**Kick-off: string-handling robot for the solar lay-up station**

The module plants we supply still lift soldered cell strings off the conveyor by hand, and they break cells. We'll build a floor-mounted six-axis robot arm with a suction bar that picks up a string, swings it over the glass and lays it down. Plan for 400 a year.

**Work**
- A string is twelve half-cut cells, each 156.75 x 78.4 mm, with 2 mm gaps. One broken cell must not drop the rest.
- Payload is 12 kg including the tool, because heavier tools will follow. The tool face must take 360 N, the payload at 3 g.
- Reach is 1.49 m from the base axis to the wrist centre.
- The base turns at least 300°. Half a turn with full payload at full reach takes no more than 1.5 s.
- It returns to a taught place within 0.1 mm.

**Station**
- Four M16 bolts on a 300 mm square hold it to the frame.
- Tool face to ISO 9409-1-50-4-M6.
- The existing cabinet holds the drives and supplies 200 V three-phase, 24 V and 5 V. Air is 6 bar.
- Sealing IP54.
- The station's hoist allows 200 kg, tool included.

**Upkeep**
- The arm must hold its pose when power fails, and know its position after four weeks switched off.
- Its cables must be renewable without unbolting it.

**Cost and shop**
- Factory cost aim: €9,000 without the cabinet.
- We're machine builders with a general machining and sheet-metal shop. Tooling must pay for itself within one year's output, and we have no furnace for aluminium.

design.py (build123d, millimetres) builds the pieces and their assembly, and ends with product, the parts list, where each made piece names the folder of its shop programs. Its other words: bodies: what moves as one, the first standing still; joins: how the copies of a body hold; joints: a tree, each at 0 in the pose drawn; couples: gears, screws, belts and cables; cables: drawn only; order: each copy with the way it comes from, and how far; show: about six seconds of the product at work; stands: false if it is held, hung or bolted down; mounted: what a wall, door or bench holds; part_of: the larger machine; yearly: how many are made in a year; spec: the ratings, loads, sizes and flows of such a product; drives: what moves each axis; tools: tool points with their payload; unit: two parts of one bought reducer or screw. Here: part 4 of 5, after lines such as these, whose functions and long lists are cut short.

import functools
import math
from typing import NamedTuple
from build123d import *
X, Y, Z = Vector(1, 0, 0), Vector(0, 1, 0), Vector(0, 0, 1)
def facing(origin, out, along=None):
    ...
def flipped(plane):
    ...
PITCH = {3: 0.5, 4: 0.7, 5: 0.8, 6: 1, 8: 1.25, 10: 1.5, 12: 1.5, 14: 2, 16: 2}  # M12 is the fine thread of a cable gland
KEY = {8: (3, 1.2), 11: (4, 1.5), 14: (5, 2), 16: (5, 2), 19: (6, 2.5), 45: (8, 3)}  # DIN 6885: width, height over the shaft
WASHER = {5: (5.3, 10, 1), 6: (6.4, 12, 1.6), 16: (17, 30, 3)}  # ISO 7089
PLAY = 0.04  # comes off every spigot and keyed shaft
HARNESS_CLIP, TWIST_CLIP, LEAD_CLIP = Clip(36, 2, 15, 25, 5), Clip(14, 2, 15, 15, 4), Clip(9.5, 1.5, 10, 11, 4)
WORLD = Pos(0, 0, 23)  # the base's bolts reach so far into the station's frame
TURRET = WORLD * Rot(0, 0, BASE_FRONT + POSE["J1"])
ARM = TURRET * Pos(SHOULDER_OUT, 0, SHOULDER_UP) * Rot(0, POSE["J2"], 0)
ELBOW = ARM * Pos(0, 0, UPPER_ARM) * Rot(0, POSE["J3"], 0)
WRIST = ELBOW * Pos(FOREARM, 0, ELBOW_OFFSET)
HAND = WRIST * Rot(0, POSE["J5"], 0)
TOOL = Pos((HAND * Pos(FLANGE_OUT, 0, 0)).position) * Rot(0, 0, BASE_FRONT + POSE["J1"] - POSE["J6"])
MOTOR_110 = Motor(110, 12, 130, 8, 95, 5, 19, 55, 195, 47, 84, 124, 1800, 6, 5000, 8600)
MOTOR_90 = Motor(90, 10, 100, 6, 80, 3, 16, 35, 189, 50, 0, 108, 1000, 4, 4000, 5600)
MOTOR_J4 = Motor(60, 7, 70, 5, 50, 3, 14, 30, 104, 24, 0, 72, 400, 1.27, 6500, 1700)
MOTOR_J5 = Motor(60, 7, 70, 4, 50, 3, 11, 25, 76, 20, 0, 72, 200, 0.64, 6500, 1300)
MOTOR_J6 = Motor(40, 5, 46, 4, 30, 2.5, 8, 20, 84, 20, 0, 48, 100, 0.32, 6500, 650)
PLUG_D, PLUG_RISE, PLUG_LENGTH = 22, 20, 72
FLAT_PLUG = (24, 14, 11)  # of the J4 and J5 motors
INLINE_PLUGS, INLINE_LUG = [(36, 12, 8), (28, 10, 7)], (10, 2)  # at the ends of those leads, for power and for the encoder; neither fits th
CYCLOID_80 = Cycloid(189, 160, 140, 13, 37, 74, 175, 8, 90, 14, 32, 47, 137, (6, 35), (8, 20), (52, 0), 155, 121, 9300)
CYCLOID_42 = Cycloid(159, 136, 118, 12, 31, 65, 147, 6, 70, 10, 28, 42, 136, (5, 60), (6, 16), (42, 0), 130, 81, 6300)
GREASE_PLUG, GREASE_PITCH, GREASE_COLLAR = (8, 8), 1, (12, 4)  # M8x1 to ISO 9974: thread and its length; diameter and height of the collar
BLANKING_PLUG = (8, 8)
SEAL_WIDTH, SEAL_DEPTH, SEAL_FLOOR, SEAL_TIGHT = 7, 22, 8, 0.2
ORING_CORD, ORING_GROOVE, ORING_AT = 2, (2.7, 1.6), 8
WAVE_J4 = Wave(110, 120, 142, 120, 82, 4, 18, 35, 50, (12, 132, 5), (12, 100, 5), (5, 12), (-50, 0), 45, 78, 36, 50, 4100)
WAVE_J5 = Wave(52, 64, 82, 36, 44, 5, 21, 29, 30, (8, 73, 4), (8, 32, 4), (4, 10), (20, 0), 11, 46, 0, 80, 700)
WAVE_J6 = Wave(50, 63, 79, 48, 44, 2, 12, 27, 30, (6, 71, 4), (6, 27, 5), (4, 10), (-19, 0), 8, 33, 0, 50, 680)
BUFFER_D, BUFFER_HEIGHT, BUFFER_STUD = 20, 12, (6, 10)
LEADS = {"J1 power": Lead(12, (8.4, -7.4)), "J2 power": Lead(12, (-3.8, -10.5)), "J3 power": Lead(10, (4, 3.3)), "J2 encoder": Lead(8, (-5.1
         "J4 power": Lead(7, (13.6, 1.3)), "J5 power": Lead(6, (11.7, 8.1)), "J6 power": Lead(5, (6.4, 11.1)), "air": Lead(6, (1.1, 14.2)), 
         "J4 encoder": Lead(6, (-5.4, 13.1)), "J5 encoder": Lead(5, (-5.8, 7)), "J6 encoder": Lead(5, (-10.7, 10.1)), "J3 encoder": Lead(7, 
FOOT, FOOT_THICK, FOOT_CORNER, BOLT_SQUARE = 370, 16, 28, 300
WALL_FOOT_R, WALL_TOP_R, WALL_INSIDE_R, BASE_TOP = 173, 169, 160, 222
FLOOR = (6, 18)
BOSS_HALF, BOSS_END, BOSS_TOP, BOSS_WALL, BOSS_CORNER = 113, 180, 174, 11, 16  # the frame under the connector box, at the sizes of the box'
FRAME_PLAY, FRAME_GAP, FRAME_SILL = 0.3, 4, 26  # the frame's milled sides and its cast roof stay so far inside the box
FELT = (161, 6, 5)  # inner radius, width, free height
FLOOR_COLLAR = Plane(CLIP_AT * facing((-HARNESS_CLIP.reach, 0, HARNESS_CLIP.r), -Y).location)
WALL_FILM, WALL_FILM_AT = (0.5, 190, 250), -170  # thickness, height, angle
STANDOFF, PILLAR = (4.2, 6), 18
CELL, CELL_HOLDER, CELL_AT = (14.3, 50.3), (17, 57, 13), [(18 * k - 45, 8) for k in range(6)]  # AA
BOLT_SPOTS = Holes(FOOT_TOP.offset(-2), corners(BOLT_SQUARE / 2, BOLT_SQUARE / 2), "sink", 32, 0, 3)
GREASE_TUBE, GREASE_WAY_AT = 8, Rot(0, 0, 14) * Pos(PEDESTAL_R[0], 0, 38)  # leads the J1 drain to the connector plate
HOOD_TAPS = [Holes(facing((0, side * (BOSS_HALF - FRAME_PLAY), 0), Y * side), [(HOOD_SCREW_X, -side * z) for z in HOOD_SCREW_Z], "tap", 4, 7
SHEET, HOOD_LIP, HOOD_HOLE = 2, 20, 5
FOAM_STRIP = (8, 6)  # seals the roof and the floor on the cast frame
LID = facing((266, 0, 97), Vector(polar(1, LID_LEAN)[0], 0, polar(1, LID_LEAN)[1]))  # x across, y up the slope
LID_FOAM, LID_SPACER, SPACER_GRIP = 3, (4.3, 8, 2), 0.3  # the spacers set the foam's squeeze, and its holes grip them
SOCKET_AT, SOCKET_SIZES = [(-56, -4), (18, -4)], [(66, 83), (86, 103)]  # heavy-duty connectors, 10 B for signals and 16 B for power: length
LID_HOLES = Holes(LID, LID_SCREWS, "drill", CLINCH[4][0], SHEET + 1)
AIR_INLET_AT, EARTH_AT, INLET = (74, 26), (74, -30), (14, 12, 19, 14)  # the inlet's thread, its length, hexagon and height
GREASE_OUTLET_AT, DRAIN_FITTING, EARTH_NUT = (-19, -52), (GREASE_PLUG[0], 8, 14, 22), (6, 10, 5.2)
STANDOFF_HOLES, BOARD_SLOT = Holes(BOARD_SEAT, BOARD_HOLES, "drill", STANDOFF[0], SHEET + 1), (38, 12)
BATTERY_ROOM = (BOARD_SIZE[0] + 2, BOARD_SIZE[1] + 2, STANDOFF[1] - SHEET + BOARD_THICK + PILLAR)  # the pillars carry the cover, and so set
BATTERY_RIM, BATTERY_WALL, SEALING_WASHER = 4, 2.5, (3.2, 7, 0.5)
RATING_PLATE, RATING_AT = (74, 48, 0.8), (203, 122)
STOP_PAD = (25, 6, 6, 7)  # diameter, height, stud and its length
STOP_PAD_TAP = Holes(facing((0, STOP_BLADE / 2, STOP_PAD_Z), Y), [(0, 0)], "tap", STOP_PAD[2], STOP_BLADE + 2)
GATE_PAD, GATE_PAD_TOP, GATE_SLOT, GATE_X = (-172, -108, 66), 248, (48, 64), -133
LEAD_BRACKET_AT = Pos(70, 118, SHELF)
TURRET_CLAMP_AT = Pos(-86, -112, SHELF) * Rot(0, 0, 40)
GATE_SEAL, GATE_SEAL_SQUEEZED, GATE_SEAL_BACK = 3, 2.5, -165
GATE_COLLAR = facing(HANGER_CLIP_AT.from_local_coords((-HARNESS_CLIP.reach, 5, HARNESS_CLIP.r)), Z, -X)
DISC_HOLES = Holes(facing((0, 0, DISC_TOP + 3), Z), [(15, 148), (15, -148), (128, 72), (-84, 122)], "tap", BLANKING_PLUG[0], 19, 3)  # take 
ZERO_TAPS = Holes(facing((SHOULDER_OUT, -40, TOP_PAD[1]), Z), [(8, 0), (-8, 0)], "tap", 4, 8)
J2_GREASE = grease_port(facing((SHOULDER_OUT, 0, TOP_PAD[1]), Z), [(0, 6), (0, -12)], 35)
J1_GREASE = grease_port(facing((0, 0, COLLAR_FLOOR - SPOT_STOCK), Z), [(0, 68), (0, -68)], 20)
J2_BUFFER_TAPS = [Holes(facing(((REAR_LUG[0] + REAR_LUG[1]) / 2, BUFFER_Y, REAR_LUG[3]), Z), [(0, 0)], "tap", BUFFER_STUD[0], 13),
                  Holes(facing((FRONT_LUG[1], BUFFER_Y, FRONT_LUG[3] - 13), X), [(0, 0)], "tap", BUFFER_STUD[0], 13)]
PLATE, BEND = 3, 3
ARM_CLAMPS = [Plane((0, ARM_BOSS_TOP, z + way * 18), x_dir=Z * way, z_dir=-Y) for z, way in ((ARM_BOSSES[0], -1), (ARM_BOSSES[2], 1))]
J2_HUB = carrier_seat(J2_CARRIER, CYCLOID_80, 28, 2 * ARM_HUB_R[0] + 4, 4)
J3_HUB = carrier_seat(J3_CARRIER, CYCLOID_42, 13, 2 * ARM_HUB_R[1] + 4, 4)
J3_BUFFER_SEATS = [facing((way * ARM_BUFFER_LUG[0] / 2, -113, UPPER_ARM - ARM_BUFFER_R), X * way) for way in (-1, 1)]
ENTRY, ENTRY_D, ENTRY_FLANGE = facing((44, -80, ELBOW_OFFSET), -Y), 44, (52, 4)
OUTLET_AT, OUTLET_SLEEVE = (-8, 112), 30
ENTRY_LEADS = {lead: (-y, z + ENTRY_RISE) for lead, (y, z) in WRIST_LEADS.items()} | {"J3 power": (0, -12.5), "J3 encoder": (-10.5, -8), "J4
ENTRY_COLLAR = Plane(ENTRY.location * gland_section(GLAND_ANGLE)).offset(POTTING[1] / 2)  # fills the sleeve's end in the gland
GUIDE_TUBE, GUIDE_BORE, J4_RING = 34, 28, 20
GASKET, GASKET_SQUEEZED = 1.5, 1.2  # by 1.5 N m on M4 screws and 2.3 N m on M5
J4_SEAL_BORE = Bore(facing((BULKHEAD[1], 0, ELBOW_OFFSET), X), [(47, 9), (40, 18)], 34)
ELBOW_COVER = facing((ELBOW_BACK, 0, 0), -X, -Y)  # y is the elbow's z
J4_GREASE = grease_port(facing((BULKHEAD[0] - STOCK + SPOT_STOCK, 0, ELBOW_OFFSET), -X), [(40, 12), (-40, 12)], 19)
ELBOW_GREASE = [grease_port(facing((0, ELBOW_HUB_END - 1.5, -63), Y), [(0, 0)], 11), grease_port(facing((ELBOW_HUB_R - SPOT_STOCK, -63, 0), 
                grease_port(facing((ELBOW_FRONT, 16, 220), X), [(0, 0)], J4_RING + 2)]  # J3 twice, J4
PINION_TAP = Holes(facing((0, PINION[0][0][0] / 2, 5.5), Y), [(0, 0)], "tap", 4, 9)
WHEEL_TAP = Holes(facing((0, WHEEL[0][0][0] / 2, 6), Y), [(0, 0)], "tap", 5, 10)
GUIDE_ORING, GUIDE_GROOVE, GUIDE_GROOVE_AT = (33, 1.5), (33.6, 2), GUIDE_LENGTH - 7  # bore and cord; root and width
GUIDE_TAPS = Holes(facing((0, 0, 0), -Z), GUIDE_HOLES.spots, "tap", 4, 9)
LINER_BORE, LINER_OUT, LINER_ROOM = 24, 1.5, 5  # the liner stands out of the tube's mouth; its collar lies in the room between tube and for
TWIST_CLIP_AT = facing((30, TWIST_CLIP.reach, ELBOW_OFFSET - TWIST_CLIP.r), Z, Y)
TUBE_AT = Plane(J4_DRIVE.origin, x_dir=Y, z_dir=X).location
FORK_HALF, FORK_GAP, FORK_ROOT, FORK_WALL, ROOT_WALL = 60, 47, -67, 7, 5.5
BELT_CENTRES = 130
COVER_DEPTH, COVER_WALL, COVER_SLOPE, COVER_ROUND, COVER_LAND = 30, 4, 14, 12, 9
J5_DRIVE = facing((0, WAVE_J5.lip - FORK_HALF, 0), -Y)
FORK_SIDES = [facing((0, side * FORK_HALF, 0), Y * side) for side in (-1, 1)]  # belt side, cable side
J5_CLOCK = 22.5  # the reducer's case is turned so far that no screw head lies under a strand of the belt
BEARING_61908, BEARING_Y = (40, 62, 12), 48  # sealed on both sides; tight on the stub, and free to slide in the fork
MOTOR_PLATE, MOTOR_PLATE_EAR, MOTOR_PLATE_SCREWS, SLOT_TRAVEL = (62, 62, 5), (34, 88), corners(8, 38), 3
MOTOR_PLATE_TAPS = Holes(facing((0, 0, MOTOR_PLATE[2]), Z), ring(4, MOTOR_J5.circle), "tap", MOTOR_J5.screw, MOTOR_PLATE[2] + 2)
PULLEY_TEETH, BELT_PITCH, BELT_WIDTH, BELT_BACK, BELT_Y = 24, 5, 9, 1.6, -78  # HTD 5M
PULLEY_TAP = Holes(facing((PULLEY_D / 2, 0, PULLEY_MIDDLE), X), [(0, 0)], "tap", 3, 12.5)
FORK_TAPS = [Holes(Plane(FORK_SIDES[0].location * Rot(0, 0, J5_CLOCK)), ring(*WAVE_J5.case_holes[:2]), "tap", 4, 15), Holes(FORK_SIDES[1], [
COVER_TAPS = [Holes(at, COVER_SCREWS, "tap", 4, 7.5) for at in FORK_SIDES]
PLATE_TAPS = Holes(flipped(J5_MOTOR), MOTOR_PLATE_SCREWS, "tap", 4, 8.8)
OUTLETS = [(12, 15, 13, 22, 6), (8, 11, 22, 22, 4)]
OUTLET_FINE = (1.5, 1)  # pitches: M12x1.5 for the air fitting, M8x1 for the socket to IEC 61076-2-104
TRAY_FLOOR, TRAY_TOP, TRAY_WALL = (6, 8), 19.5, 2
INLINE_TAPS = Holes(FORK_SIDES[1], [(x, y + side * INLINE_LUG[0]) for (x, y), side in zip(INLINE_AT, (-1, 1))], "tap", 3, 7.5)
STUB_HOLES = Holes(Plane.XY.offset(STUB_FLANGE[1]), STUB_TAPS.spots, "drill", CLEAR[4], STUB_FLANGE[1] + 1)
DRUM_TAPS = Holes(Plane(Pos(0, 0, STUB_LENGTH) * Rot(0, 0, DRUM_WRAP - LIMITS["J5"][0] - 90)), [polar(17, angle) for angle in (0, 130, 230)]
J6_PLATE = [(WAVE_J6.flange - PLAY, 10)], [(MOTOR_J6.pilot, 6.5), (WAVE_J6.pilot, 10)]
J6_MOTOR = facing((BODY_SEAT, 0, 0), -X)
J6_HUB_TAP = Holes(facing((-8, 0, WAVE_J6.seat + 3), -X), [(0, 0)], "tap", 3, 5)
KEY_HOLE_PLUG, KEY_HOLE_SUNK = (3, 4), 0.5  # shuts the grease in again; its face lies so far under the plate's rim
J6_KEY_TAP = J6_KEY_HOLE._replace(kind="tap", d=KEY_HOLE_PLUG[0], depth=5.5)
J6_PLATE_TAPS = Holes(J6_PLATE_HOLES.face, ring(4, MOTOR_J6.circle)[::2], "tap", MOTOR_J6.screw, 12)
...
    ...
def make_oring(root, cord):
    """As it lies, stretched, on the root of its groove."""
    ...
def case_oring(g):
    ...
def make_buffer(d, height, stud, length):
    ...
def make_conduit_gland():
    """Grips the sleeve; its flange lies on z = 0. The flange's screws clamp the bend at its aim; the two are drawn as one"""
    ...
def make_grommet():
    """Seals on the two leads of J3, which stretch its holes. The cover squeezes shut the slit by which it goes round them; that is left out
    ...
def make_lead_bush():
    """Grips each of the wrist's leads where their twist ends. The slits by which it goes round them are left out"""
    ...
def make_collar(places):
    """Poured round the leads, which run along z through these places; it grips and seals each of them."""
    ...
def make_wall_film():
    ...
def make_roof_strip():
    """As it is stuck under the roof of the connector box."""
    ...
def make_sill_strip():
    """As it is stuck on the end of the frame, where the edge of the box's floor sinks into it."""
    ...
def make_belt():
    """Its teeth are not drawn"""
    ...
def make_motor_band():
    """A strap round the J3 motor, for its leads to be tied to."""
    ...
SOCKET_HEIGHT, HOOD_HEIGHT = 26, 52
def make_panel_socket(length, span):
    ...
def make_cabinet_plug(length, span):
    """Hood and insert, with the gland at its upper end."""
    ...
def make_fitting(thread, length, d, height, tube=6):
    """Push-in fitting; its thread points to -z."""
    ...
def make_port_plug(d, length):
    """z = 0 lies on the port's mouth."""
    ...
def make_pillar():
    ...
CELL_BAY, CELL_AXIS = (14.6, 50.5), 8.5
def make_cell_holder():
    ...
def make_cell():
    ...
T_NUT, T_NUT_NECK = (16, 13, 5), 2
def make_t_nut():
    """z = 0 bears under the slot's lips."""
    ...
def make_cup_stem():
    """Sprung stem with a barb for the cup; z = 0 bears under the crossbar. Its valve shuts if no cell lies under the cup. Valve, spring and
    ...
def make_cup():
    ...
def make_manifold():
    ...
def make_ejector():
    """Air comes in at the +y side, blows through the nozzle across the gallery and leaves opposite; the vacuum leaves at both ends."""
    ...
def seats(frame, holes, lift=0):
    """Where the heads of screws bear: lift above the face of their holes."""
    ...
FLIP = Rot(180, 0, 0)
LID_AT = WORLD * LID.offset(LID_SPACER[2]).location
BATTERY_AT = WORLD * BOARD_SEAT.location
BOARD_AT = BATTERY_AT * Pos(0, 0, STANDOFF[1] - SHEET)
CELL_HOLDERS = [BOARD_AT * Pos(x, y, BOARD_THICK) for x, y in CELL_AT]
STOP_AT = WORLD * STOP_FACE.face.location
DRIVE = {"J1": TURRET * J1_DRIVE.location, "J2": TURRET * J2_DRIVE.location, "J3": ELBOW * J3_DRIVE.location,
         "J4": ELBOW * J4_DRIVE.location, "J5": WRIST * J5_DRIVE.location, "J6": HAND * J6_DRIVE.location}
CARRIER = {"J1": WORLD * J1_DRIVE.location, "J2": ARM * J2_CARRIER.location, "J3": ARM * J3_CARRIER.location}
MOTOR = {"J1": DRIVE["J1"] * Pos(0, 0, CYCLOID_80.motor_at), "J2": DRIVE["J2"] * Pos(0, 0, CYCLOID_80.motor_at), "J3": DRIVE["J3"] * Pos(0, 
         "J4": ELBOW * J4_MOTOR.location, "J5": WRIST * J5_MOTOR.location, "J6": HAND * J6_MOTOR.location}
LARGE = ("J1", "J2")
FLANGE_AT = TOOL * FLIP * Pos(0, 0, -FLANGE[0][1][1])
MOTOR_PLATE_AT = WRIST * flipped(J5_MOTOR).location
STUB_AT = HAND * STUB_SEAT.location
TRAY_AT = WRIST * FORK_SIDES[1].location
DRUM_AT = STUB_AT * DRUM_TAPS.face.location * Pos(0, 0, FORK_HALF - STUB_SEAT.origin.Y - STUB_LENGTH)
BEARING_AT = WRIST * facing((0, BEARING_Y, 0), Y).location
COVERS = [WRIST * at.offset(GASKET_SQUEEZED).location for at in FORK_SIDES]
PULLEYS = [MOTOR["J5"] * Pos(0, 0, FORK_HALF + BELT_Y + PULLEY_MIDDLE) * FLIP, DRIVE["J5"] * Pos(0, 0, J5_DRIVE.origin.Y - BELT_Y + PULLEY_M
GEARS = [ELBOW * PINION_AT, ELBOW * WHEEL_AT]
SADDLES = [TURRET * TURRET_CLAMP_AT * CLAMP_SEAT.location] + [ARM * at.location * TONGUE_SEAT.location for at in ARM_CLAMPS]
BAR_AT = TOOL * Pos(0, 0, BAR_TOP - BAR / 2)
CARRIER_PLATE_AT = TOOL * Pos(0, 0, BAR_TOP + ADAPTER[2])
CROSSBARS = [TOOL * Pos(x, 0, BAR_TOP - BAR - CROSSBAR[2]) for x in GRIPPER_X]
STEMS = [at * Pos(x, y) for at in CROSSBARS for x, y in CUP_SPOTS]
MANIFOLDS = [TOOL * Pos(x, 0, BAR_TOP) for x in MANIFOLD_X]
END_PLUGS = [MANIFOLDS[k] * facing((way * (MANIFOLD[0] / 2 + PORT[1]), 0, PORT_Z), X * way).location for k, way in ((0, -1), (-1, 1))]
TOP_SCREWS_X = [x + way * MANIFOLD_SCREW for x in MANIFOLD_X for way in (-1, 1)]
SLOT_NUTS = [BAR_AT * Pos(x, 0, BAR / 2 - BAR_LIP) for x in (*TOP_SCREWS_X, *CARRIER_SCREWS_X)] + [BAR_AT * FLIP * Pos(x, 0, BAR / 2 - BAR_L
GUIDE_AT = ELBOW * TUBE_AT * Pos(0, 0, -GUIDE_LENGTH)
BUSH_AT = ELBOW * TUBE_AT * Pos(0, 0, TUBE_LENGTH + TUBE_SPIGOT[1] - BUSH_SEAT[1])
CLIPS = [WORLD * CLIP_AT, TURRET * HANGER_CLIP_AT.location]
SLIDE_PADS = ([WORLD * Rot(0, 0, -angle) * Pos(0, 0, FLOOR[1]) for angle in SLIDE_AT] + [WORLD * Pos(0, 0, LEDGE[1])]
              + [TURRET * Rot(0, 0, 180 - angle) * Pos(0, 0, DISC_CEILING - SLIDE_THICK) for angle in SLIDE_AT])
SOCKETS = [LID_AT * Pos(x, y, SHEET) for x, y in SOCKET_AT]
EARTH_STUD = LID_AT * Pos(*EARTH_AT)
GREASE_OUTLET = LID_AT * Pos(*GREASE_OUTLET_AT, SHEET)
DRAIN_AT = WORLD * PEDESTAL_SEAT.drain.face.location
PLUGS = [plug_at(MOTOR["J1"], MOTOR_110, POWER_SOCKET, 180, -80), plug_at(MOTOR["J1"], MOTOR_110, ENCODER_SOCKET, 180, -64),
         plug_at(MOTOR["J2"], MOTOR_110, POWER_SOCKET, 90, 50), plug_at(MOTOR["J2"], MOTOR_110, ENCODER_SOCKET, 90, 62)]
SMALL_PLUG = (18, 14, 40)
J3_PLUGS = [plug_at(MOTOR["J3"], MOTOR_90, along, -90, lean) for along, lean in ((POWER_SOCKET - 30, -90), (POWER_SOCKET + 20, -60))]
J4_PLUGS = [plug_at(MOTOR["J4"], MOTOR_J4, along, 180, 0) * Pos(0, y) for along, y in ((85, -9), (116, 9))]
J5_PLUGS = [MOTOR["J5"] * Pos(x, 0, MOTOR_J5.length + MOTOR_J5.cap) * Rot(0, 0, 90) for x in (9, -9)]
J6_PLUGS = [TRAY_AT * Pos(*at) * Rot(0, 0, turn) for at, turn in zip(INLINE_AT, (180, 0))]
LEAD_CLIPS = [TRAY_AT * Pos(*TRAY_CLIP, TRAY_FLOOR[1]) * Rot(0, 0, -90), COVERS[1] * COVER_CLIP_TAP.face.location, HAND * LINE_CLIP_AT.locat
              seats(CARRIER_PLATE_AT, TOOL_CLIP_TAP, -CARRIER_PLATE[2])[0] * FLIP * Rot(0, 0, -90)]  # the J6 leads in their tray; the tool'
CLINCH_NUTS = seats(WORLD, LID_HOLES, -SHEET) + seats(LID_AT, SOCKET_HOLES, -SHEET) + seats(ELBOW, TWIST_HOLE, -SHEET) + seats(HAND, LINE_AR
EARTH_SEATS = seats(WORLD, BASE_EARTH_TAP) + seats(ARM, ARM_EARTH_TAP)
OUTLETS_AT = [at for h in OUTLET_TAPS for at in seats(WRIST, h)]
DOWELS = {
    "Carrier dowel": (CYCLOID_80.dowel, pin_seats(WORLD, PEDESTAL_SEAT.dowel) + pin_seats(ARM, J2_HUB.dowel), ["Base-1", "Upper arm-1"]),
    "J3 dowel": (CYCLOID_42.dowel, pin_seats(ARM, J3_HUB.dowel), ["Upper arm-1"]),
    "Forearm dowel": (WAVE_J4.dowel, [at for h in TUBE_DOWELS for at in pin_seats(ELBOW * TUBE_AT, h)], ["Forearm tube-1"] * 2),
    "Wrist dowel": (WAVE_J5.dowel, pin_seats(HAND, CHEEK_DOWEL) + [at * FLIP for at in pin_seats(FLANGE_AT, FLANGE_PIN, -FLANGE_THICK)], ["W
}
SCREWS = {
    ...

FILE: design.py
    "J5 case screw": (4, 20, seats(WRIST, FORK_TAPS[0], WAVE_J5.seat - WAVE_J5.lip)),
    "J5 output screw": (4, 16, seats(HAND, CHEEK_SINKS)),
    "Stub screw": (4, 12, seats(STUB_AT, STUB_HOLES)),
    "Drum screw": (3, 25, [DRUM_AT * Pos(x, y, TRAY_TOP + TRAY_WALL) for x, y in DRUM_TAPS.spots]),
    "Tray screw": (4, 16, seats(WRIST, FORK_TAPS[1], TRAY_FLOOR[1]) + [LEAD_CLIPS[0] * Pos(0, 0, LEAD_CLIP.band)]),
    "Lead clip screw": (4, 8, [at * Pos(0, 0, LEAD_CLIP.band) for at in LEAD_CLIPS[1:]]),
    "Line arm screw": (4, 12, seats(HAND, LINE_ARM_TAPS, PLATE)),
    "J5 motor screw": (4, 12, seats(MOTOR["J5"], MOTOR_PLATE_TAPS._replace(face=Plane.XY), MOTOR_J5.plate)),
    "Motor plate screw": (4, 12, seats(WRIST, PLATE_TAPS, MOTOR_PLATE[2])),
    "Lead plug screw": (3, 8, seats(WRIST, INLINE_TAPS, INLINE_LUG[1])),
    "Wrist cover screw": (4, 16, [at for taps in COVER_TAPS for at in seats(WRIST, taps, GASKET_SQUEEZED + COVER_LAND)]),
    "J6 motor screw": (4, 10, seats(HAND, J6_PLATE_TAPS._replace(face=J6_MOTOR), MOTOR_J6.plate)),
    "J6 case screw": (4, 35, seats(HAND, NOSE_TAPS, J6_PLATE[0][0][1] + WAVE_J6.seat - WAVE_J6.lip)),
    "Flange screw": (5, 12, seats(FLANGE_AT, FLANGE_HOLES)),
    "Adapter screw": (6, 20, [TOOL * Pos(x, y, -ADAPTER[2]) * FLIP for x, y in FLANGE_TAPS.spots]),
    "Post screw": (6, 20, [TOOL * Pos(x, y) for x, y in POSTS] + [TOOL * Pos(x, y, BAR_TOP) * FLIP for x, y in POSTS]),
    "Bar screw": (6, 20, [CARRIER_PLATE_AT * Pos(x, 0) for x in CARRIER_SCREWS_X]),
    "Ejector screw": (4, 12, [CARRIER_PLATE_AT * Pos(x, y, EJECTOR_FOOT[2]) for x, y in EJECTOR_TAPS.spots]),
    "Manifold screw": (6, 14, [TOOL * Pos(x, 0, BAR_TOP + MANIFOLD_FOOT[1]) for x in TOP_SCREWS_X]),
    "Crossbar screw": (6, 16, [at * FLIP for at in CROSSBARS]),
}
BOX_SCREW = (4, 8)
GREASE_PLUGS = seats(TURRET, J1_GREASE) + seats(TURRET, J2_GREASE) + [at for h in ELBOW_GREASE for at in seats(ELBOW, h)] + seats(ELBOW, J4_GREASE) + seats(ARM, J2_HUB.drain) + seats(ARM, J3_HUB.drain)
SET_SCREWS = {"Pinion set screw": (4, 6), "Wheel set screw": (5, 6), "Pulley set screw": (3, 8), "J6 set screw": (3, 4)}


def screws(name):
    d, length, places = SCREWS[name]
    return [at * make_screw(d, length) for at in places]


def dowels(name):
    (d, length), places, _ = DOWELS[name]
    return [at * Pos(0, 0, -length / 2) * make_diamond_pin(d, length) for at in places]


def set_screw(name, place, r, side):
    """Its tip bears at radius r, on that side of the hub."""
    d, length = SET_SCREWS[name]
    return place * side.face.offset(r + length - side.face.origin.dot(side.face.z_dir)).location * make_set_screw(d, length)


def motor_bearings(axes, m):
    _, wide, _, end = motor_inside(m)
    bearing = make_motor_bearing(m)
    return [MOTOR[j] * Pos(0, 0, z) * bearing for j in axes for z in (2, end - wide)]


def brake_at(j, m):
    return MOTOR[j] * Pos(0, 0, motor_inside(m)[3] + 2)


def main_bearings(axes, g):
    bearing = make_ring(*main_bearing(g)[:3])
    return [DRIVE[j] * Pos(0, 0, z) * bearing for j in axes for z in main_bearing(g)[3]]


def roller_bearing(j, w):
    _, seat, outside, start, wide = wave_inside(w)
    return DRIVE[j] * Pos(0, 0, start) * make_ring(seat, outside, wide)


def copies(shape, places):
    return [at * shape for at in places]


if __name__ == "__main__":
    assembly = Compound(children=[
        WORLD * make_base(),  # Base-1
        *copies(make_ring(*WASHER[16]), seats(WORLD, BOLT_SPOTS)),  # Base washer
        *screws("Base bolt"),  # Base bolt
        WORLD * make_connector_box(),  # Connector box-1
        WORLD * make_box_floor(),  # Box floor-1
        WORLD * LID.location * make_box_rim(),  # Box rim-1
        WORLD * make_roof_strip(),  # Roof strip-1
        WORLD * facing((BOSS_END, 0, FOOT_THICK + FOAM_STRIP[0] / 2), X).location * make_sill_strip(),  # Sill strip-1
        *copies(make_button_screw(*BOX_SCREW), [at for taps in HOOD_TAPS for at in seats(WORLD, taps, FRAME_PLAY + SHEET)]),  # Box screw
        *copies(make_clinch_nut(4), [at * FLIP for at in CLINCH_NUTS]),  # Clinch nut
        LID_AT * make_connector_plate(),  # Connector plate-1
        LID_AT * Pos(0, 0, -LID_FOAM) * make_lid_gasket(),  # Lid gasket-1
        *copies(make_ring(*LID_SPACER), seats(WORLD, LID_HOLES)),  # Lid spacer
        *screws("Lid screw"),  # Lid screw
        SOCKETS[0] * make_panel_socket(*SOCKET_SIZES[0]),  # Panel socket-1
        SOCKETS[1] * make_panel_socket(*SOCKET_SIZES[1]),  # Power socket-1
        *screws("Socket screw"),  # Socket screw
        SOCKETS[0] * Pos(0, 0, SOCKET_HEIGHT) * make_cabinet_plug(*SOCKET_SIZES[0]),  # Cabinet plug-1
        SOCKETS[1] * Pos(0, 0, SOCKET_HEIGHT) * make_cabinet_plug(*SOCKET_SIZES[1]),  # Power plug-1
        LID_AT * Pos(*AIR_INLET_AT, SHEET) * make_fitting(*INLET),  # Air inlet-1
        GREASE_OUTLET * make_fitting(*INLET, GREASE_TUBE),  # Grease outlet-1
        GREASE_OUTLET * Pos(0, 0, INLET[3]) * make_port_plug(GREASE_TUBE, 12),  # Outlet plug-1
        *copies(make_nut(INLET[0], 21, 7), [LID_AT * Pos(*at) * FLIP for at in (AIR_INLET_AT, GREASE_OUTLET_AT)]),  # Inlet nut
        DRAIN_AT * make_fitting(*DRAIN_FITTING, GREASE_TUBE),  # Drain fitting-1
        *copies(make_ring(*WASHER[6]), [EARTH_STUD * FLIP, EARTH_STUD * Pos(0, 0, SHEET + EARTH_NUT[2])]),  # Earth washer
        *screws("Earth screw"),  # Earth screw
        *copies(make_nut(*EARTH_NUT), [EARTH_STUD * Pos(0, 0, SHEET + z) for z in (0, EARTH_NUT[2] + WASHER[6][2])]),  # Earth nut
        *copies(make_ring(*WASHER[5]), EARTH_SEATS),  # Bonding washer
        *screws("Bonding screw"),  # Bonding screw
        *copies(make_slide_pad(), SLIDE_PADS),  # Slide pad
        WORLD * Rot(0, 0, WALL_FILM_AT) * Pos(0, 0, FLOOR[1] + 6) * make_wall_film(),  # Wall film-1
        *copies(make_collar({name: lead.at for name, lead in LEADS.items()}), [WORLD * FLOOR_COLLAR.location, TURRET * GATE_COLLAR.location]),  # Harness collar
        *copies(make_p_clip(HARNESS_CLIP), CLIPS),  # Harness clip
        *screws("Clip screw"),  # Clip screw
        WORLD * Pos(0, 0, BASE_TOP) * make_ring(2 * FELT[0], 2 * (FELT[0] + FELT[1]), FELT[2]),  # Felt ring-1
        WORLD * facing((RATING_AT[0], -BOSS_HALF - SHEET, RATING_AT[1]), -Y).location * make_rating_plate(),  # Rating plate-1
        *copies(make_ring(3, *STANDOFF), seats(WORLD, STANDOFF_HOLES, -SHEET)),  # Standoff
        *copies(make_pillar(), seats(WORLD, STANDOFF_HOLES, BATTERY_ROOM[2] - PILLAR)),  # Pillar
        BOARD_AT * make_backup_board(),  # Backup board-1
        *copies(make_cell_holder(), CELL_HOLDERS),  # Cell holder
        *copies(make_cell(), [at * facing((0, -CELL[1] / 2, CELL_AXIS), Y).location for at in CELL_HOLDERS]),  # Backup cell
        BATTERY_AT * make_battery_gasket(),  # Battery gasket-1
        BATTERY_AT * make_battery_cover(),  # Battery cover-1
        *copies(make_ring(*SEALING_WASHER), seats(WORLD, STANDOFF_HOLES, BATTERY_ROOM[2] + BATTERY_WALL)),  # Sealing washer
        *screws("Battery cover screw"),  # Battery cover screw
        STOP_AT * make_stop_block(),  # Stop block-1
        *screws("Stop screw"),  # Stop screw
        *copies(make_buffer(*STOP_PAD), [STOP_AT * Rot(0, 0, turn) * STOP_PAD_TAP.face.location for turn in (0, 180)]),  # Stop pad
        *copies(make_grease_plug(), GREASE_PLUGS),  # Grease plug

        TURRET * make_turret(),  # Turret-1
        *copies(make_set_screw(*BLANKING_PLUG), seats(TURRET, DISC_HOLES, -3)),  # Blanking plug
        *copies(make_cycloid_case(CYCLOID_80), [DRIVE[j] for j in LARGE]),  # Large reducer case
        *copies(make_cycloid_carrier(CYCLOID_80), [CARRIER[j] for j in LARGE]),  # Large reducer carrier
        *main_bearings(LARGE, CYCLOID_80),  # Large main bearing
        *copies(make_input_gear(CYCLOID_80, MOTOR_110), [DRIVE[j] for j in LARGE]),  # Large input gear
        *copies(case_oring(CYCLOID_80), [DRIVE[j] * Pos(0, 0, CYCLOID_80.seat + ORING_AT + ORING_GROOVE[0] / 2) for j in LARGE]),  # Large O-ring
        *copies(make_shaft_seal(CYCLOID_80.hub, CYCLOID_80.seal), [MOTOR[j] * Pos(0, 0, -SEAL_DEPTH) for j in LARGE]),  # Large shaft seal
        *copies(make_motor_stator(MOTOR_110), [MOTOR[j] for j in LARGE]),  # Large motor stator
        *copies(make_motor_rotor(MOTOR_110, CYCLOID_80.gear_screw[0]), [MOTOR[j] for j in LARGE]),  # Large motor rotor
        *motor_bearings(LARGE, MOTOR_110),  # Large motor bearing
        *copies(make_motor_brake(MOTOR_110), [brake_at(j, MOTOR_110) for j in LARGE]),  # Large motor brake
        *copies(make_motor_encoder(MOTOR_110), [MOTOR[j] for j in LARGE]),  # Large motor encoder
        *copies(make_angle_plug(PLUG_D, PLUG_RISE, PLUG_LENGTH), PLUGS),  # Large motor plug
        *screws("Large case screw"),  # Large case screw
        *screws("Large motor screw"),  # Large motor screw
        *screws("Large gear screw"),  # Large gear screw
        *screws("J1 carrier screw"),  # J1 carrier screw
        *dowels("Carrier dowel"),  # Carrier dowel
        TURRET * make_harness_hanger(),  # Harness hanger-1
        CLIPS[1] * Pos(0, 0, -SHEET) * FLIP * make_clinch_nut(5),  # Hanger nut-1
        TURRET * Pos(0, 0, GATE_PAD_TOP + SHEET) * make_gate_seal(),  # Gate seal-1
        TURRET * Pos(0, 0, GATE_PAD_TOP + SHEET + GATE_SEAL_SQUEEZED) * make_cable_guard(),  # Cable guard-1
        *screws("Guard screw"),  # Guard screw
        TURRET * LEAD_BRACKET_AT * make_lead_bracket(),  # Lead bracket-1
        TURRET * TURRET_CLAMP_AT * make_turret_clamp_bracket(),  # Turret clamp bracket-1
        *screws("Shelf screw"),  # Shelf screw
        TURRET * ZERO_TAPS.face.location * make_zero_plate(),  # Zero plate-1
        *screws("Zero plate screw"),  # Zero plate screw
        *copies(make_buffer(BUFFER_D, BUFFER_HEIGHT, *BUFFER_STUD), [at for h in J2_BUFFER_TAPS for at in seats(TURRET, h)] + [ARM * at.location for at in J3_BUFFER_SEATS]),  # Buffer

        ARM * make_upper_arm(),  # Upper arm-1
        *screws("J2 carrier screw"),  # J2 carrier screw
        *screws("J3 carrier screw"),  # J3 carrier screw
        *dowels("J3 dowel"),  # J3 dowel

        *copies(make_arm_clamp_bracket(), [ARM * at.location for at in ARM_CLAMPS]),  # Arm clamp bracket
        *screws("Arm bracket screw"),  # Arm bracket screw
        *copies(make_saddle(), SADDLES),  # Saddle
        *screws("Saddle screw"),  # Saddle screw
        *copies(make_clinch_nut(5), [at * Pos(x, y, -PLATE) * FLIP for at in SADDLES for x, y in SADDLE_SPOTS]),  # Saddle nut

        ELBOW * make_elbow_housing(),  # Elbow housing-1
        DRIVE["J3"] * make_cycloid_case(CYCLOID_42),  # J3 reducer case-1
        CARRIER["J3"] * make_cycloid_carrier(CYCLOID_42),  # J3 reducer carrier-1
        *main_bearings(["J3"], CYCLOID_42),  # J3 main bearing
        DRIVE["J3"] * make_input_gear(CYCLOID_42, MOTOR_90),  # J3 input gear-1
        DRIVE["J3"] * Pos(0, 0, CYCLOID_42.seat + ORING_AT + ORING_GROOVE[0] / 2) * case_oring(CYCLOID_42),  # J3 O-ring-1
        MOTOR["J3"] * Pos(0, 0, -SEAL_DEPTH) * make_shaft_seal(CYCLOID_42.hub, CYCLOID_42.seal),  # J3 shaft seal-1
        MOTOR["J3"] * make_motor_stator(MOTOR_90),  # J3 motor stator-1
        MOTOR["J3"] * make_motor_rotor(MOTOR_90, CYCLOID_42.gear_screw[0]),  # J3 motor rotor-1
        *motor_bearings(["J3"], MOTOR_90),  # J3 motor bearing
        brake_at("J3", MOTOR_90) * make_motor_brake(MOTOR_90),  # J3 motor brake-1
        MOTOR["J3"] * make_motor_encoder(MOTOR_90),  # J3 motor encoder-1
        *copies(make_angle_plug(*SMALL_PLUG), J3_PLUGS),  # J3 motor plug
        MOTOR["J3"] * Pos(0, 0, MOTOR_90.length - 6) * make_motor_band(),  # Lead strap-1
        *screws("J3 case screw"),  # J3 case screw
        *screws("J3 motor screw"),  # J3 motor screw
        *screws("J3 gear screw"),  # J3 gear screw
        DRIVE["J4"] * make_wave_case(WAVE_J4),  # J4 reducer case-1
        DRIVE["J4"] * make_flexspline(WAVE_J4),  # J4 flexspline-1
        DRIVE["J4"] * make_wave_generator(WAVE_J4),  # J4 wave generator-1
        roller_bearing("J4", WAVE_J4),  # J4 roller bearing-1
        *screws("J4 case screw"),  # J4 case screw
        MOTOR["J4"] * make_motor_stator(MOTOR_J4),  # J4 motor stator-1
        GEARS[0] * FLIP * Pos(0, 0, 6) * make_motor_rotor(MOTOR_J4),  # J4 motor rotor-1
        *motor_bearings(["J4"], MOTOR_J4),  # J4 motor bearing
        brake_at("J4", MOTOR_J4) * make_motor_brake(MOTOR_J4),  # J4 motor brake-1
        MOTOR["J4"] * make_motor_encoder(MOTOR_J4),  # J4 motor encoder-1
        *copies(make_flat_plug(*FLAT_PLUG), J4_PLUGS),  # J4 motor plug
        *screws("J4 motor screw"),  # J4 motor screw
        GEARS[0] * make_j4_pinion(),  # J4 pinion-1
        GEARS[1] * make_j4_wheel(),  # J4 wheel-1
        set_screw("Pinion set screw", GEARS[0], (MOTOR_J4.shaft - PLAY) / 2, PINION_TAP),  # Pinion set screw-1
        set_screw("Wheel set screw", GEARS[1], (WAVE_J4.shaft - PLAY) / 2, WHEEL_TAP),  # Wheel set screw-1
        ELBOW * flipped(J4_SEAL_BORE.face.offset(-2)).location * make_shaft_seal(GUIDE_TUBE, J4_SEAL_BORE.steps[0][0]),  # J4 shaft seal-1
        ELBOW * ELBOW_COVER.location * make_elbow_gasket(),  # Elbow gasket-1
        ELBOW * ELBOW_COVER.offset(GASKET_SQUEEZED).location * make_elbow_cover(),  # Elbow cover-1
        *screws("Elbow cover screw"),  # Elbow cover screw
        ELBOW * ENTRY.location * make_conduit_gland(),  # Conduit gland-1
        ELBOW * ENTRY_COLLAR.location * make_collar(ENTRY_LEADS),  # Gland collar-1
        *screws("Gland screw"),  # Gland screw
        ELBOW * make_twist_bracket(),  # Twist bracket-1
        *screws("Twist bracket screw"),  # Twist bracket screw
        ELBOW * TWIST_CLIP_AT.location * make_p_clip(TWIST_CLIP),  # Twist clip-1
        *screws("Twist clip screw"),  # Twist clip screw
        ELBOW * ELBOW_COVER.location * Pos(*OUTLET_AT, GASKET_SQUEEZED) * make_grommet(),  # Grommet-1

        GUIDE_AT * make_cable_tube(),  # Cable tube-1
        GUIDE_AT * Pos(0, 0, GUIDE_GROOVE_AT + GUIDE_GROOVE[1] / 2) * make_oring(GUIDE_GROOVE[0], GUIDE_ORING[1]),  # Cable tube O-ring-1
        *screws("Cable tube screw"),  # Cable tube screw
        GUIDE_AT * Pos(0, 0, -LINER_OUT) * make_tube_liner(),  # Tube liner-1
        ELBOW * TUBE_AT * make_forearm_tube(),  # Forearm tube-1
        BUSH_AT * make_lead_bush(),  # Lead bush-1
        *screws("J4 output screw"),  # J4 output screw
        *dowels("Forearm dowel"),  # Forearm dowel
        WRIST * make_wrist_housing(),  # Wrist housing-1
        *screws("Neck screw"),  # Neck screw
        DRIVE["J5"] * Rot(0, 0, J5_CLOCK) * make_wave_case(WAVE_J5),  # J5 reducer case-1
        HAND * J5_DRIVE.location * make_flexspline(WAVE_J5),  # J5 flexspline-1
        DRIVE["J5"] * make_wave_generator(WAVE_J5),  # J5 wave generator-1
        roller_bearing("J5", WAVE_J5),  # J5 roller bearing-1
        *screws("J5 case screw"),  # J5 case screw
        MOTOR["J5"] * make_motor_stator(MOTOR_J5),  # J5 motor stator-1
        MOTOR["J5"] * make_motor_rotor(MOTOR_J5),  # J5 motor rotor-1
        *motor_bearings(["J5"], MOTOR_J5),  # J5 motor bearing
        brake_at("J5", MOTOR_J5) * make_motor_brake(MOTOR_J5),  # J5 motor brake-1
        MOTOR["J5"] * make_motor_encoder(MOTOR_J5),  # J5 motor encoder-1
        *copies(make_flat_plug(*FLAT_PLUG), J5_PLUGS),  # J5 motor plug
        MOTOR_PLATE_AT * make_j5_motor_plate(),  # J5 motor plate-1
        *screws("J5 motor screw"),  # J5 motor screw
        *screws("Motor plate screw"),  # Motor plate screw
        *copies(make_pulley(), PULLEYS),  # Pulley
        *[set_screw("Pulley set screw", at, MOTOR_J5.shaft / 2 + KEY[MOTOR_J5.shaft][1], PULLEY_TAP) for at in PULLEYS],  # Pulley set screw
        WRIST * facing((-BELT_CENTRES / 2, BELT_Y, 0), Y).location * make_belt(),  # Timing belt-1
        STUB_AT * make_j5_stub(),  # J5 stub-1
        *screws("Stub screw"),  # Stub screw
        *copies(make_wrist_gasket(), [WRIST * at.location for at in FORK_SIDES]),  # Wrist gasket
        *copies(make_wrist_cover(), COVERS),  # Wrist cover
        *screws("Wrist cover screw"),  # Wrist cover screw
        OUTLETS_AT[0] * make_outlet(*OUTLETS[0]),  # Air outlet-1
        OUTLETS_AT[1] * make_outlet(*OUTLETS[1]),  # Tool socket-1
        TRAY_AT * make_lead_tray(),  # Lead tray-1
        *screws("Tray screw"),  # Tray screw
        *copies(make_p_clip(LEAD_CLIP), LEAD_CLIPS),  # Lead clip
        *screws("Lead clip screw"),  # Lead clip screw
        J6_PLUGS[0] * make_inline_plug(INLINE_PLUGS[0]),  # J6 lead plug-1
        J6_PLUGS[1] * make_inline_plug(INLINE_PLUGS[1]),  # J6 encoder plug-1
        *screws("Lead plug screw"),  # Lead plug screw

        HAND * make_wrist_body(),  # Wrist body-1
        *screws("J5 output screw"),  # J5 output screw
        *dowels("Wrist dowel"),  # Wrist dowel
        BEARING_AT * make_support_ring(outer=False),  # Support bearing inner ring-1
        BEARING_AT * make_support_ring(outer=True),  # Support bearing outer ring-1
        DRUM_AT * make_lead_drum(),  # Lead drum-1
        DRUM_AT * Pos(0, 0, TRAY_TOP) * make_drum_cap(),  # Drum cap-1
        *screws("Drum screw"),  # Drum screw
        HAND * flipped(J6_MOTOR).location * make_j6_motor_plate(),  # J6 motor plate-1
        MOTOR["J6"] * make_motor_stator(MOTOR_J6),  # J6 motor stator-1
        MOTOR["J6"] * make_motor_rotor(MOTOR_J6),  # J6 motor rotor-1
        *motor_bearings(["J6"], MOTOR_J6),  # J6 motor bearing
        brake_at("J6", MOTOR_J6) * make_motor_brake(MOTOR_J6),  # J6 motor brake-1
        MOTOR["J6"] * make_motor_encoder(MOTOR_J6),  # J6 motor encoder-1
        *screws("J6 motor screw"),  # J6 motor screw
        DRIVE["J6"] * make_wave_case(WAVE_J6),  # J6 reducer case-1
        TOOL * Pos(0, 0, FLANGE_THICK) * make_flexspline(WAVE_J6),  # J6 flexspline-1
        DRIVE["J6"] * make_wave_generator(WAVE_J6),  # J6 wave generator-1
        set_screw("J6 set screw", DRIVE["J6"], (MOTOR_J6.shaft - PLAY) / 2, J6_HUB_TAP),  # J6 set screw-1
        HAND * flipped(J6_MOTOR).location * J6_KEY_TAP.face.offset(-KEY_HOLE_SUNK).location * make_set_screw(*KEY_HOLE_PLUG),  # J6 blanking plug-1
        roller_bearing("J6", WAVE_J6),  # J6 roller bearing-1
        *screws("J6 case screw"),  # J6 case screw
        HAND * make_line_arm(),  # Line arm-1
        *screws("Line arm screw"),  # Line arm screw
        FLANGE_AT * make_tool_flange(),  # Tool flange-1
        *screws("Flange screw"),  # Flange screw

        TOOL * make_adapter_plate(),  # Adapter plate-1
        TOOL * Pos(*FLANGE_DOWEL.spots[0], -ADAPTER[2]) * make_dowel(6, 16),  # Adapter dowel-1
        *screws("Adapter screw"),  # Adapter screw
        *copies(make_post(), [CARRIER_PLATE_AT * Pos(x, y) for x, y in POSTS]),  # Post
        *screws("Post screw"),  # Post screw
        CARRIER_PLATE_AT * make_carrier_plate(),  # Carrier plate-1
        BAR_AT * make_suction_bar(),  # Suction bar-1
        *copies(make_t_nut(), SLOT_NUTS),  # Slot nut
        *screws("Bar screw"),  # Bar screw
        CARRIER_PLATE_AT * make_ejector(),  # Ejector-1
        *screws("Ejector screw"),  # Ejector screw
        *copies(make_manifold(), MANIFOLDS),  # Manifold
        *copies(make_port_plug(6, PORT[1]), END_PLUGS),  # Port plug
        *screws("Manifold screw"),  # Manifold screw
        *copies(make_crossbar(), CROSSBARS),  # Crossbar
        *screws("Crossbar screw"),  # Crossbar screw
        *copies(make_cup_stem(), STEMS),  # Cup stem
        *copies(make_lock_nut(), [at * Pos(0, 0, CROSSBAR[2]) for at in STEMS]),  # Stem nut
        *copies(make_cup(), [at * Pos(0, 0, -CUP_DROP) for at in STEMS]),  # Suction cup
    ])


# ================================================================ the product
ORANGE, BLACK = "#e39400 paint", "black paint"


def each(name, first=1, last=None):
    """The copies of a piece; all of a set of screws, if no last is given."""
    return [f"{name}-{k}" for k in range(first, (last or (len(SCREWS[name][2]) if name in SCREWS else first)) + 1)]


def of(*names):
    return [copy for name in names for copy in each(name)]


def point(frame, *p):
    return [round(v, 2) for v in (frame * Pos(*p)).position]


def toward(frame, way):
    return [round(v, 5) for v in (frame * Pos(way)).position - frame.position]


def thread(d, z0, z1, male=False, x=0, y=0, pitch=0):
    return {"male": male, "d": d, "pitch": pitch or PITCH[d], "from": [x, y, z0], "to": [x, y, z1]}


def tapped(h):
    return [thread(h.d, 0, h.depth, x=x, y=-y) for x, y in h.spots]


def made(name, material, finish):
    return {name: {"folder": name.lower().replace(" ", "_"), "material": material, "finish": finish}}


def bought(name, what, finish, material, grams, **more):
    return {name: {"bought": what, "finish": finish, "material": material, "grams": round(grams, 1), **more}}


def clip_piece(name, c, grams):
    return bought(name, f"rubber-lined P-clip {c.bore} mm, band {c.width} mm, for M{c.screw}", "zinc steel", "steel", grams)


def pin_piece(d, length):
    return {"bought": f"diamond locating pin {d} x {length}, hardened, shank m6, head {d - PLAY:g}", "finish": "steel", "material": "steel"}


def motor_pieces(name, m, plug=None, end_tap=0):
    what = f"AC servo motor {m.watts} W 200 V, {m.torque} N m, {m.rpm} rpm at most, {m.size} mm flange, with shaft seal, 24 V brake, 17-bit absolute encoder, and power and encoder plugs that are keyed differently"
    taps = {"threads": [thread(end_tap, -m.shaft_length, 3 * end_tap - m.shaft_length)]} if end_tap else {}
    return (bought(f"{name} motor stator", what, BLACK, "steel", 0.55 * m.grams) | bought(f"{name} motor rotor", what, "steel", "steel", 0.22 * m.grams, **taps)
            | bought(f"{name} motor bearing", what, "steel", "steel", 0.012 * m.grams) | bought(f"{name} motor brake", what, "blackened steel", "steel", 0.15 * m.grams)
            | bought(f"{name} motor encoder", what, BLACK, "aluminium", 0.04 * m.grams) | (bought(f"{name} motor plug", what, plug, "aluminium", 0.008 * m.grams) if plug else {}))


def cycloid_pieces(name, g, size, rated):
    what = f"compact cycloidal reducer size {size}, {rated} N m, ratio {g.ratio}, with main bearings and input gear"
    return (bought(f"{name} reducer case", what, ORANGE, "steel", 0.35 * g.grams) | bought(f"{name} reducer carrier", what, "steel", "steel", 0.51 * g.grams, threads=tapped(carrier_taps(g)))
            | bought(f"{name} main bearing", what, "steel", "steel", 0.055 * g.grams) | bought(f"{name} input gear", what, "steel", "steel", 0.03 * g.grams)
            | {f"{name} O-ring": {"bought": f"ORING {g.oring}x{ORING_CORD}", "material": "rubber NBR"}}
            | bought(f"{name} shaft seal", f"radial shaft seal {g.hub}x{g.seal}x{SEAL_WIDTH} FKM", "black rubber", "rubber FKM", 12))


def wave_pieces(name, w, size, finish, shares):
    what = f"strain wave reducer size {size}, ratio {w.ratio}, with crossed-roller bearing, " + ("hollow shaft" if w.hollow else "bored hub" if w is WAVE_J6 else "input shaft")
    case, cup, generator, bearing = (share * w.grams for share in shares)
    hub = {"threads": [{**thread(3, 0, 0), "from": list(J6_HUB_TAP.face.origin), "to": list(J6_HUB_TAP.face.offset(-4).origin)}]} if w is WAVE_J6 else {}
    return (bought(f"{name} reducer case", what, finish, "steel", case) | bought(f"{name} flexspline", what, finish, "steel", cup, threads=tapped(wave_taps(w)) + (tapped(GUIDE_TAPS) if w.hollow else []))
            | bought(f"{name} wave generator", what, "steel", "steel", generator, **hub) | bought(f"{name} roller bearing", what, "steel", "steel", bearing))


RESIN, FOAM = "polyurethane potting compound, 70 Shore A, poured round the leads", "self-adhesive closed-cell EPDM foam strip %d x %d" % FOAM_STRIP
SUPPORT_BEARING = "deep groove ball bearing 61908-2RS, %dx%dx%d" % BEARING_61908
PAINTED_SCREWS = ("Large case screw", "J3 case screw", "Neck screw", "J4 output screw", "Wrist cover screw", "Stop screw", "Elbow cover screw")
BLACK_SCREWS = ("Guard screw", "Lid screw", "Shelf screw", "Zero plate screw")
PIECES = (
    made("Base", "ductile iron", ORANGE) | made("Turret", "ductile iron", ORANGE) | made("Upper arm", "ductile iron", ORANGE)
    | made("Elbow housing", "aluminium A356", ORANGE) | made("Forearm tube", "aluminium A356", ORANGE) | made("Wrist housing", "aluminium A356", ORANGE)
    | made("Wrist cover", "aluminium A356", ORANGE) | made("Wrist body", "aluminium A356", ORANGE)
    | made("Lid gasket", "foam", "black rubber") | made("Gate seal", "rubber NBR", "black rubber")
    | made("Connector box", "steel DC01", ORANGE) | made("Box floor", "steel DC01", ORANGE) | made("Connector plate", "steel DC01", BLACK) | made("Rating plate", "aluminium 5052-H32", "aluminium")
    | made("Box rim", "steel DC01", ORANGE) | made("Battery cover", "PA12", "black plastic") | made("Battery gasket", "foam", "black rubber")
    | made("Harness hanger", "steel DC01", BLACK) | made("Slide pad", "PET", "white plastic")
    | made("Backup board", "FR4", "green plastic") | made("Stop block", "mild steel S235", ORANGE)
    | made("Cable guard", "steel DC01", BLACK) | made("Lead bracket", "steel DC01", BLACK) | made("Zero plate", "steel DC01", "blackened steel")
    | made("Turret clamp bracket", "steel DC01", "zinc steel") | made("Arm clamp bracket", "steel DC01", "zinc steel") | made("Saddle", "steel DC01", "zinc steel")
    | made("Elbow cover", "steel DC01", ORANGE) | made("Elbow gasket", "rubber NBR", "black rubber") | made("Wrist gasket", "rubber NBR", "black rubber")
    | made("J4 pinion", "case-hardening steel 16MnCr5", "steel") | made("J4 wheel", "case-hardening steel 16MnCr5", "steel") | made("Cable tube", "case-hardening steel 16MnCr5", "steel")
    | made("J5 motor plate", "mild steel S235", "zinc steel") | made("Pulley", "aluminium 6061-T6", "aluminium") | made("J5 stub", "steel C45", "blackened steel")
    | made("Tube liner", "acetal (POM)", "white plastic") | made("Twist bracket", "steel DC01", "zinc steel") | made("Line arm", "steel DC01", "zinc steel")
    | made("Lead drum", "PA12", "white plastic") | made("Drum cap", "PA12", "white plastic") | made("Lead tray", "PA12", "white plastic")
    | made("J6 motor plate", "aluminium 6061-T6", "aluminium") | made("Tool flange", "steel C45", "blackened steel")
    | made("Adapter plate", "aluminium 6061-T6", "aluminium") | made("Carrier plate", "aluminium 6061-T6", "aluminium") | made("Post", "aluminium 6061-T6", "aluminium")
    | made("Suction bar", "aluminium 6063-T6", "aluminium") | made("Crossbar", "aluminium 5052-H32", "aluminium")
    | motor_pieces("Large", MOTOR_110, "aluminium", CYCLOID_80.gear_screw[0]) | motor_pieces("J3", MOTOR_90, "black plastic", CYCLOID_42.gear_screw[0])
    | motor_pieces("J4", MOTOR_J4, "black plastic") | motor_pieces("J5", MOTOR_J5, "black plastic") | motor_pieces("J6", MOTOR_J6)
    | cycloid_pieces("Large", CYCLOID_80, 80, 784) | cycloid_pieces("J3", CYCLOID_42, 42, 412)
    | wave_pieces("J4", WAVE_J4, 32, ORANGE, (0.59, 0.27, 0.1, 0.04)) | wave_pieces("J5", WAVE_J5, 17, ORANGE, (0.42, 0.37, 0.11, 0.1))
    | wave_pieces("J6", WAVE_J6, 17, "blackened steel", (0.55, 0.27, 0.09, 0.09))
    | bought("J4 shaft seal", f"radial shaft seal {GUIDE_TUBE}x47x{SEAL_WIDTH} NBR", "black rubber", "rubber NBR", 11)
    | bought("Timing belt", f"timing belt HTD 5M-{2 * BELT_CENTRES + PULLEY_TEETH * BELT_PITCH}-{BELT_WIDTH}", "black rubber", "rubber CR", 14)
    | bought("Support bearing inner ring", SUPPORT_BEARING, "steel", "steel", 50) | bought("Support bearing outer ring", SUPPORT_BEARING, "steel", "steel", 65)
    | bought("Buffer", "polyurethane buffer 20x12, 90 Shore A, with M6 stud", "black rubber", "TPU", 12, threads=[thread(BUFFER_STUD[0], 0, -BUFFER_STUD[1], True)])
    | bought("Stop pad", "polyurethane buffer 25x6, 90 Shore A, with M6 stud", "black rubber", "TPU", 12, threads=[thread(STOP_PAD[2], 0, -STOP_PAD[3], True)])
    | bought("Conduit gland", "90 degree conduit gland with swivel flange and flat seal, for a 36 mm sleeve", "grey plastic", "PA6", 55)
    | bought("Air outlet", "push-in bulkhead swivel elbow M12x1.5 for 6 mm tube, with sealing ring", "steel", "brass", 24, threads=[thread(OUTLETS[0][0], 0, -FORK_WALL, True, pitch=OUTLET_FINE[0])])
    | bought("Tool socket", "M8x1 panel socket with angled plug, 4 poles, 4 A 30 V, keyed, IP67", "black plastic", "PA6", 9, threads=[thread(OUTLETS[1][0], 0, -FORK_WALL, True, pitch=OUTLET_FINE[1])])
    | clip_piece("Harness clip", HARNESS_CLIP, 24) | clip_piece("Twist clip", TWIST_CLIP, 11) | clip_piece("Lead clip", LEAD_CLIP, 4)
    | bought("Harness collar", RESIN, "black rubber", "TPU", 12) | bought("Gland collar", f"{RESIN}, in the sleeve", "black rubber", "TPU", 21)
    | bought("Wall film", "self-adhesive polyester slide film %g x %g" % WALL_FILM[:2], "white plastic", "PET", 90)
    | bought("Roof strip", f"{FOAM}, 250 long", "black rubber", "foam", 2) | bought("Sill strip", f"{FOAM}, {2 * BOSS_HALF} long", "black rubber", "foam", 2)
    | bought("Felt ring", f"self-adhesive felt strip {FELT[1]} x {FELT[2]}, laid in a ring", "grey felt", "felt", 10)
    | bought("Lid spacer", "spacer 4.3 x 8 x 2", "zinc steel", "steel", 0.6)
    | bought("J6 lead plug", "in-line power plug and socket, 6 poles of 3 mm pitch, 5 A 250 V, keyed, latching, with a lug for M3", "black plastic", "PA6", 5)
    | bought("J6 encoder plug", "in-line signal plug and socket, 8 poles of 2 mm pitch, 1 A 50 V, keyed, latching, with a lug for M3", "white plastic", "PA6", 3)
    | bought("Grommet", "slit two-hole sealing grommet IP54, for a 44 mm hole in 3 mm sheet and leads of 10 and 7 mm", "black rubber", "rubber CR", 18)
    | bought("Lead bush", "slit six-hole cable gland insert 45 x 12, for leads of 4 to 6 mm", "black rubber", "rubber NBR", 22)
    | bought("Lead strap", "stainless steel cable strap 6 mm", "steel", "stainless steel 304", 8)
    | bought("Panel socket", "heavy-duty panel socket size 10 B, 42 poles, 10 A 250 V, keyed, with flat seal", "grey paint", "aluminium", 150)
    | bought("Cabinet plug", "heavy-duty plug size 10 B, 42 poles, 10 A 250 V, keyed, latching", "grey paint", "aluminium", 220)
    | bought("Power socket", "heavy-duty panel socket size 16 B, 6 poles of 40 A 690 V and 36 of 10 A 250 V, keyed, with flat seal", "grey paint", "aluminium", 200)
    | bought("Power plug", "heavy-duty plug size 16 B, 6 poles of 40 A 690 V and 36 of 10 A 250 V, keyed, latching", "grey paint", "aluminium", 280)
    | bought("Air inlet", "push-in bulkhead union M14x1 for 6 mm tube, with sealing ring", "steel", "brass", 25, threads=[thread(INLET[0], 0, -INLET[1], True, pitch=1)])
    | bought("Grease outlet", "push-in bulkhead union M14x1 for 8 mm tube, with sealing ring", "steel", "brass", 23, threads=[thread(INLET[0], 0, -INLET[1], True, pitch=1)])
    | bought("Drain fitting", "push-in fitting M8x1 for 8 mm tube, with sealing ring", "steel", "brass", 14, threads=[thread(DRAIN_FITTING[0], 0, -DRAIN_FITTING[1], True, pitch=GREASE_PITCH)])
    | bought("Grease plug", "hexagon socket screw plug M8x1 with collar and captive NBR seal", "blackened steel", "steel", 6, threads=[thread(GREASE_PLUG[0], 0, -GREASE_PLUG[1], True, pitch=GREASE_PITCH)])
    | bought("Outlet plug", "blanking plug for an 8 mm push-in port", "black plastic", "PP", 1) | bought("Port plug", "blanking plug for a 6 mm push-in port", "white plastic", "PP", 0.5)
    | bought("Cell holder", "AA cell holder with solder pins", "black plastic", "PP", 4) | {"Backup cell": {"bought": "CELL AA", "finish": "#5a3c8c plastic"}}
    | bought("Pillar", f"hexagon spacer M3x{PILLAR}, male and female", "brass", "brass", 4, threads=[thread(3, 0, -6, True), thread(3, PILLAR, PILLAR - 6)])
    | bought("Slot nut", "T-slot nut M6 for slot 8", "zinc steel", "steel", 9, threads=[thread(6, T_NUT_NECK, -T_NUT[2])])
    | bought("Cup stem", "sprung suction-cup stem M8, 10 mm stroke, with flow check valve", "steel", "stainless steel 304", 16, threads=[thread(8, 0, STEM_THREAD, True)])
    | bought("Suction cup", "bellows suction cup 20 mm, silicone", "#9fb2d8 rubber", "silicone", 1)
    | bought("Manifold", "vacuum manifold, six 4 mm and two 6 mm push-in ports", "aluminium", "aluminium", 55)
    | bought("Ejector", "vacuum ejector with 24 V valve and vacuum switch", "light grey plastic", "PBT-GF30", 70)
    | {"Base washer": {"bought": "ISO7089 M16"}, "Earth washer": {"bought": "ISO7089 M6"}, "Earth nut": {"bought": "ISO4032 M6"}, "Adapter dowel": {"bought": "ISO2338 6x16"},
       "Box screw": {"bought": "ISO7380 M%dx%d" % BOX_SCREW, "finish": ORANGE},
       "Blanking plug": {"bought": "ISO4026 M%dx%d" % BLANKING_PLUG, "finish": ORANGE}, "Clinch nut": {"bought": "CLINCH M4"}, "Saddle nut": {"bought": "CLINCH M5"}, "Bonding washer": {"bought": "ISO7089 M5"},
       "J6 blanking plug": {"bought": "ISO4026 M%dx%d" % KEY_HOLE_PLUG}, "Hanger nut": {"bought": "CLINCH M5"}, "Standoff": {"bought": f"STANDOFF M3x{STANDOFF[1]}"}, "Sealing washer": {"bought": "NYLON M3"},
       "Inlet nut": {"bought": "ISO4035 M14x1"}, "Stem nut": {"bought": "ISO7040 M8"}, "Cable tube O-ring": {"bought": "ORING %gx%g" % GUIDE_ORING, "material": "rubber NBR"}}
    | {name: pin_piece(*size) for name, (size, _, _) in DOWELS.items()}
    | {name: {"bought": "ISO4026 M%dx%d" % size} for name, size in SET_SCREWS.items()}
    | {name: {"bought": f"ISO4762 M{d}x{length}", "finish": ORANGE if name in PAINTED_SCREWS else "blackened steel" if name in BLACK_SCREWS else "zinc steel"} for name, (d, length, _) in SCREWS.items()})
PIECES["Base bolt"]["hosted"] = True

def motor_fixed(name, k=1):
    return [f"{name} motor {part}-{k}" for part in ("stator", "brake", "encoder")] + each(f"{name} motor bearing", 2 * k - 1, 2 * k)


def cycloid_fixed(name, k=1):
    return [f"{name} reducer case-{k}"] + each(f"{name} main bearing", 2 * k - 1, 2 * k)


def wave_fixed(name):
    return [f"{name} reducer case-1", f"{name} roller bearing-1"]


def input_shaft(name, k=1):
    return [f"{name} {part}-{k}" for part in ("motor rotor", "input gear", "gear screw")]


BODIES = {
    "base": ["Base-1"],
    "turret": of("Turret", "Large case screw", "Large motor screw", "Gate seal", "Cable guard", "Guard screw", "Lead bracket", "Turret clamp bracket", "Shelf screw", "Zero plate", "Zero plate screw", "Saddle")
    + [c for k in (1, 2) for c in motor_fixed("Large", k) + cycloid_fixed("Large", k) + [f"Large O-ring-{k}", f"Large shaft seal-{k}", f"Buffer-{k}", f"Saddle screw-{k}", f"Saddle nut-{k}"]]
    + each("Grease plug", 1, 4) + each("Blanking plug", 1, 4) + each("Large motor plug", 1, 4) + each("Slide pad", 7, 11) + ["Harness hanger-1", "Hanger nut-1", "Harness collar-2", "Harness clip-2", "Clip screw-2"],
    "upper arm": of("Upper arm", "J2 carrier screw", "J3 carrier screw", "J3 reducer carrier", "J3 dowel", "Arm bracket screw") + ["Large reducer carrier-2", "Carrier dowel-2", "Bonding washer-2", "Bonding screw-2"]
    + each("Buffer", 3, 4) + each("Grease plug", 10, 11) + each("Arm clamp bracket", 1, 2) + each("Saddle", 2, 3) + each("Saddle screw", 3) + each("Saddle nut", 3, 6),
    "elbow": of("Elbow housing", "J3 O-ring", "J3 shaft seal", "Lead strap", "J3 case screw", "J3 motor screw", "J4 case screw", "J4 motor screw", "J4 shaft seal", "Elbow gasket", "Elbow cover", "Elbow cover screw", "Conduit gland", "Gland screw", "Grommet")
    + of("Gland collar", "Twist bracket", "Twist bracket screw", "Twist clip", "Twist clip screw") + ["Clinch nut-15"]
    + cycloid_fixed("J3") + motor_fixed("J3") + wave_fixed("J4") + motor_fixed("J4") + each("Grease plug", 5, 9) + each("J3 motor plug", 1, 2) + each("J4 motor plug", 1, 2),
    "forearm": of("Forearm tube", "J4 flexspline", "Cable tube", "Cable tube O-ring", "Cable tube screw", "J4 output screw", "Wrist housing", "Neck screw", "J5 case screw", "J5 motor plate", "J5 motor screw", "Motor plate screw", "Timing belt",
                  "Tube liner", "Lead bush", "Support bearing outer ring", "Lead tray", "Tray screw", "Wrist cover screw", "Air outlet", "Tool socket", "J6 lead plug", "J6 encoder plug", "Lead plug screw") + wave_fixed("J5") + motor_fixed("J5")
    + [f"{name}-{k}" for name in ("Wrist gasket", "Wrist cover", "J5 motor plug", "Lead clip", "Forearm dowel") for k in (1, 2)] + ["Lead clip screw-1"],
    "hand": of("Wrist body", "J5 flexspline", "J5 output screw", "Wrist dowel", "J5 stub", "Stub screw", "Support bearing inner ring", "Lead drum", "Drum cap", "Drum screw", "J6 motor plate", "J6 motor screw", "J6 case screw", "Line arm", "Line arm screw")
    + wave_fixed("J6") + motor_fixed("J6") + ["Lead clip-3", "Lead clip screw-2", "Clinch nut-16", "J6 blanking plug-1"],
    "flange": of("Tool flange", "J6 flexspline", "Flange screw", "Adapter plate", "Adapter dowel", "Adapter screw", "Post screw", "Carrier plate", "Suction bar", "Bar screw", "Ejector", "Ejector screw", "Manifold screw", "Crossbar screw")
    + ["Wrist dowel-2", "Lead clip-4", "Lead clip screw-3"] + each("Post", 1, 4) + each("Slot nut", 1, len(SLOT_NUTS)) + each("Port plug", 1, 2) + each("Manifold", 1, 4) + each("Crossbar", 1, GRIPPERS) + [c for name in ("Cup stem", "Stem nut", "Suction cup") for c in each(name, 1, len(STEMS))],
    "J1 rotor": input_shaft("Large", 1), "J2 rotor": input_shaft("Large", 2), "J3 rotor": input_shaft("J3"),
    "J4 rotor": of("J4 motor rotor", "J4 pinion", "Pinion set screw"), "J4 input": of("J4 wave generator", "J4 wheel", "Wheel set screw"),
    "J5 rotor": of("J5 motor rotor", "Pulley", "Pulley set screw"), "J5 input": ["J5 wave generator-1", "Pulley-2", "Pulley set screw-2"],
    "J6 rotor": of("J6 motor rotor", "J6 wave generator", "J6 set screw"),
}
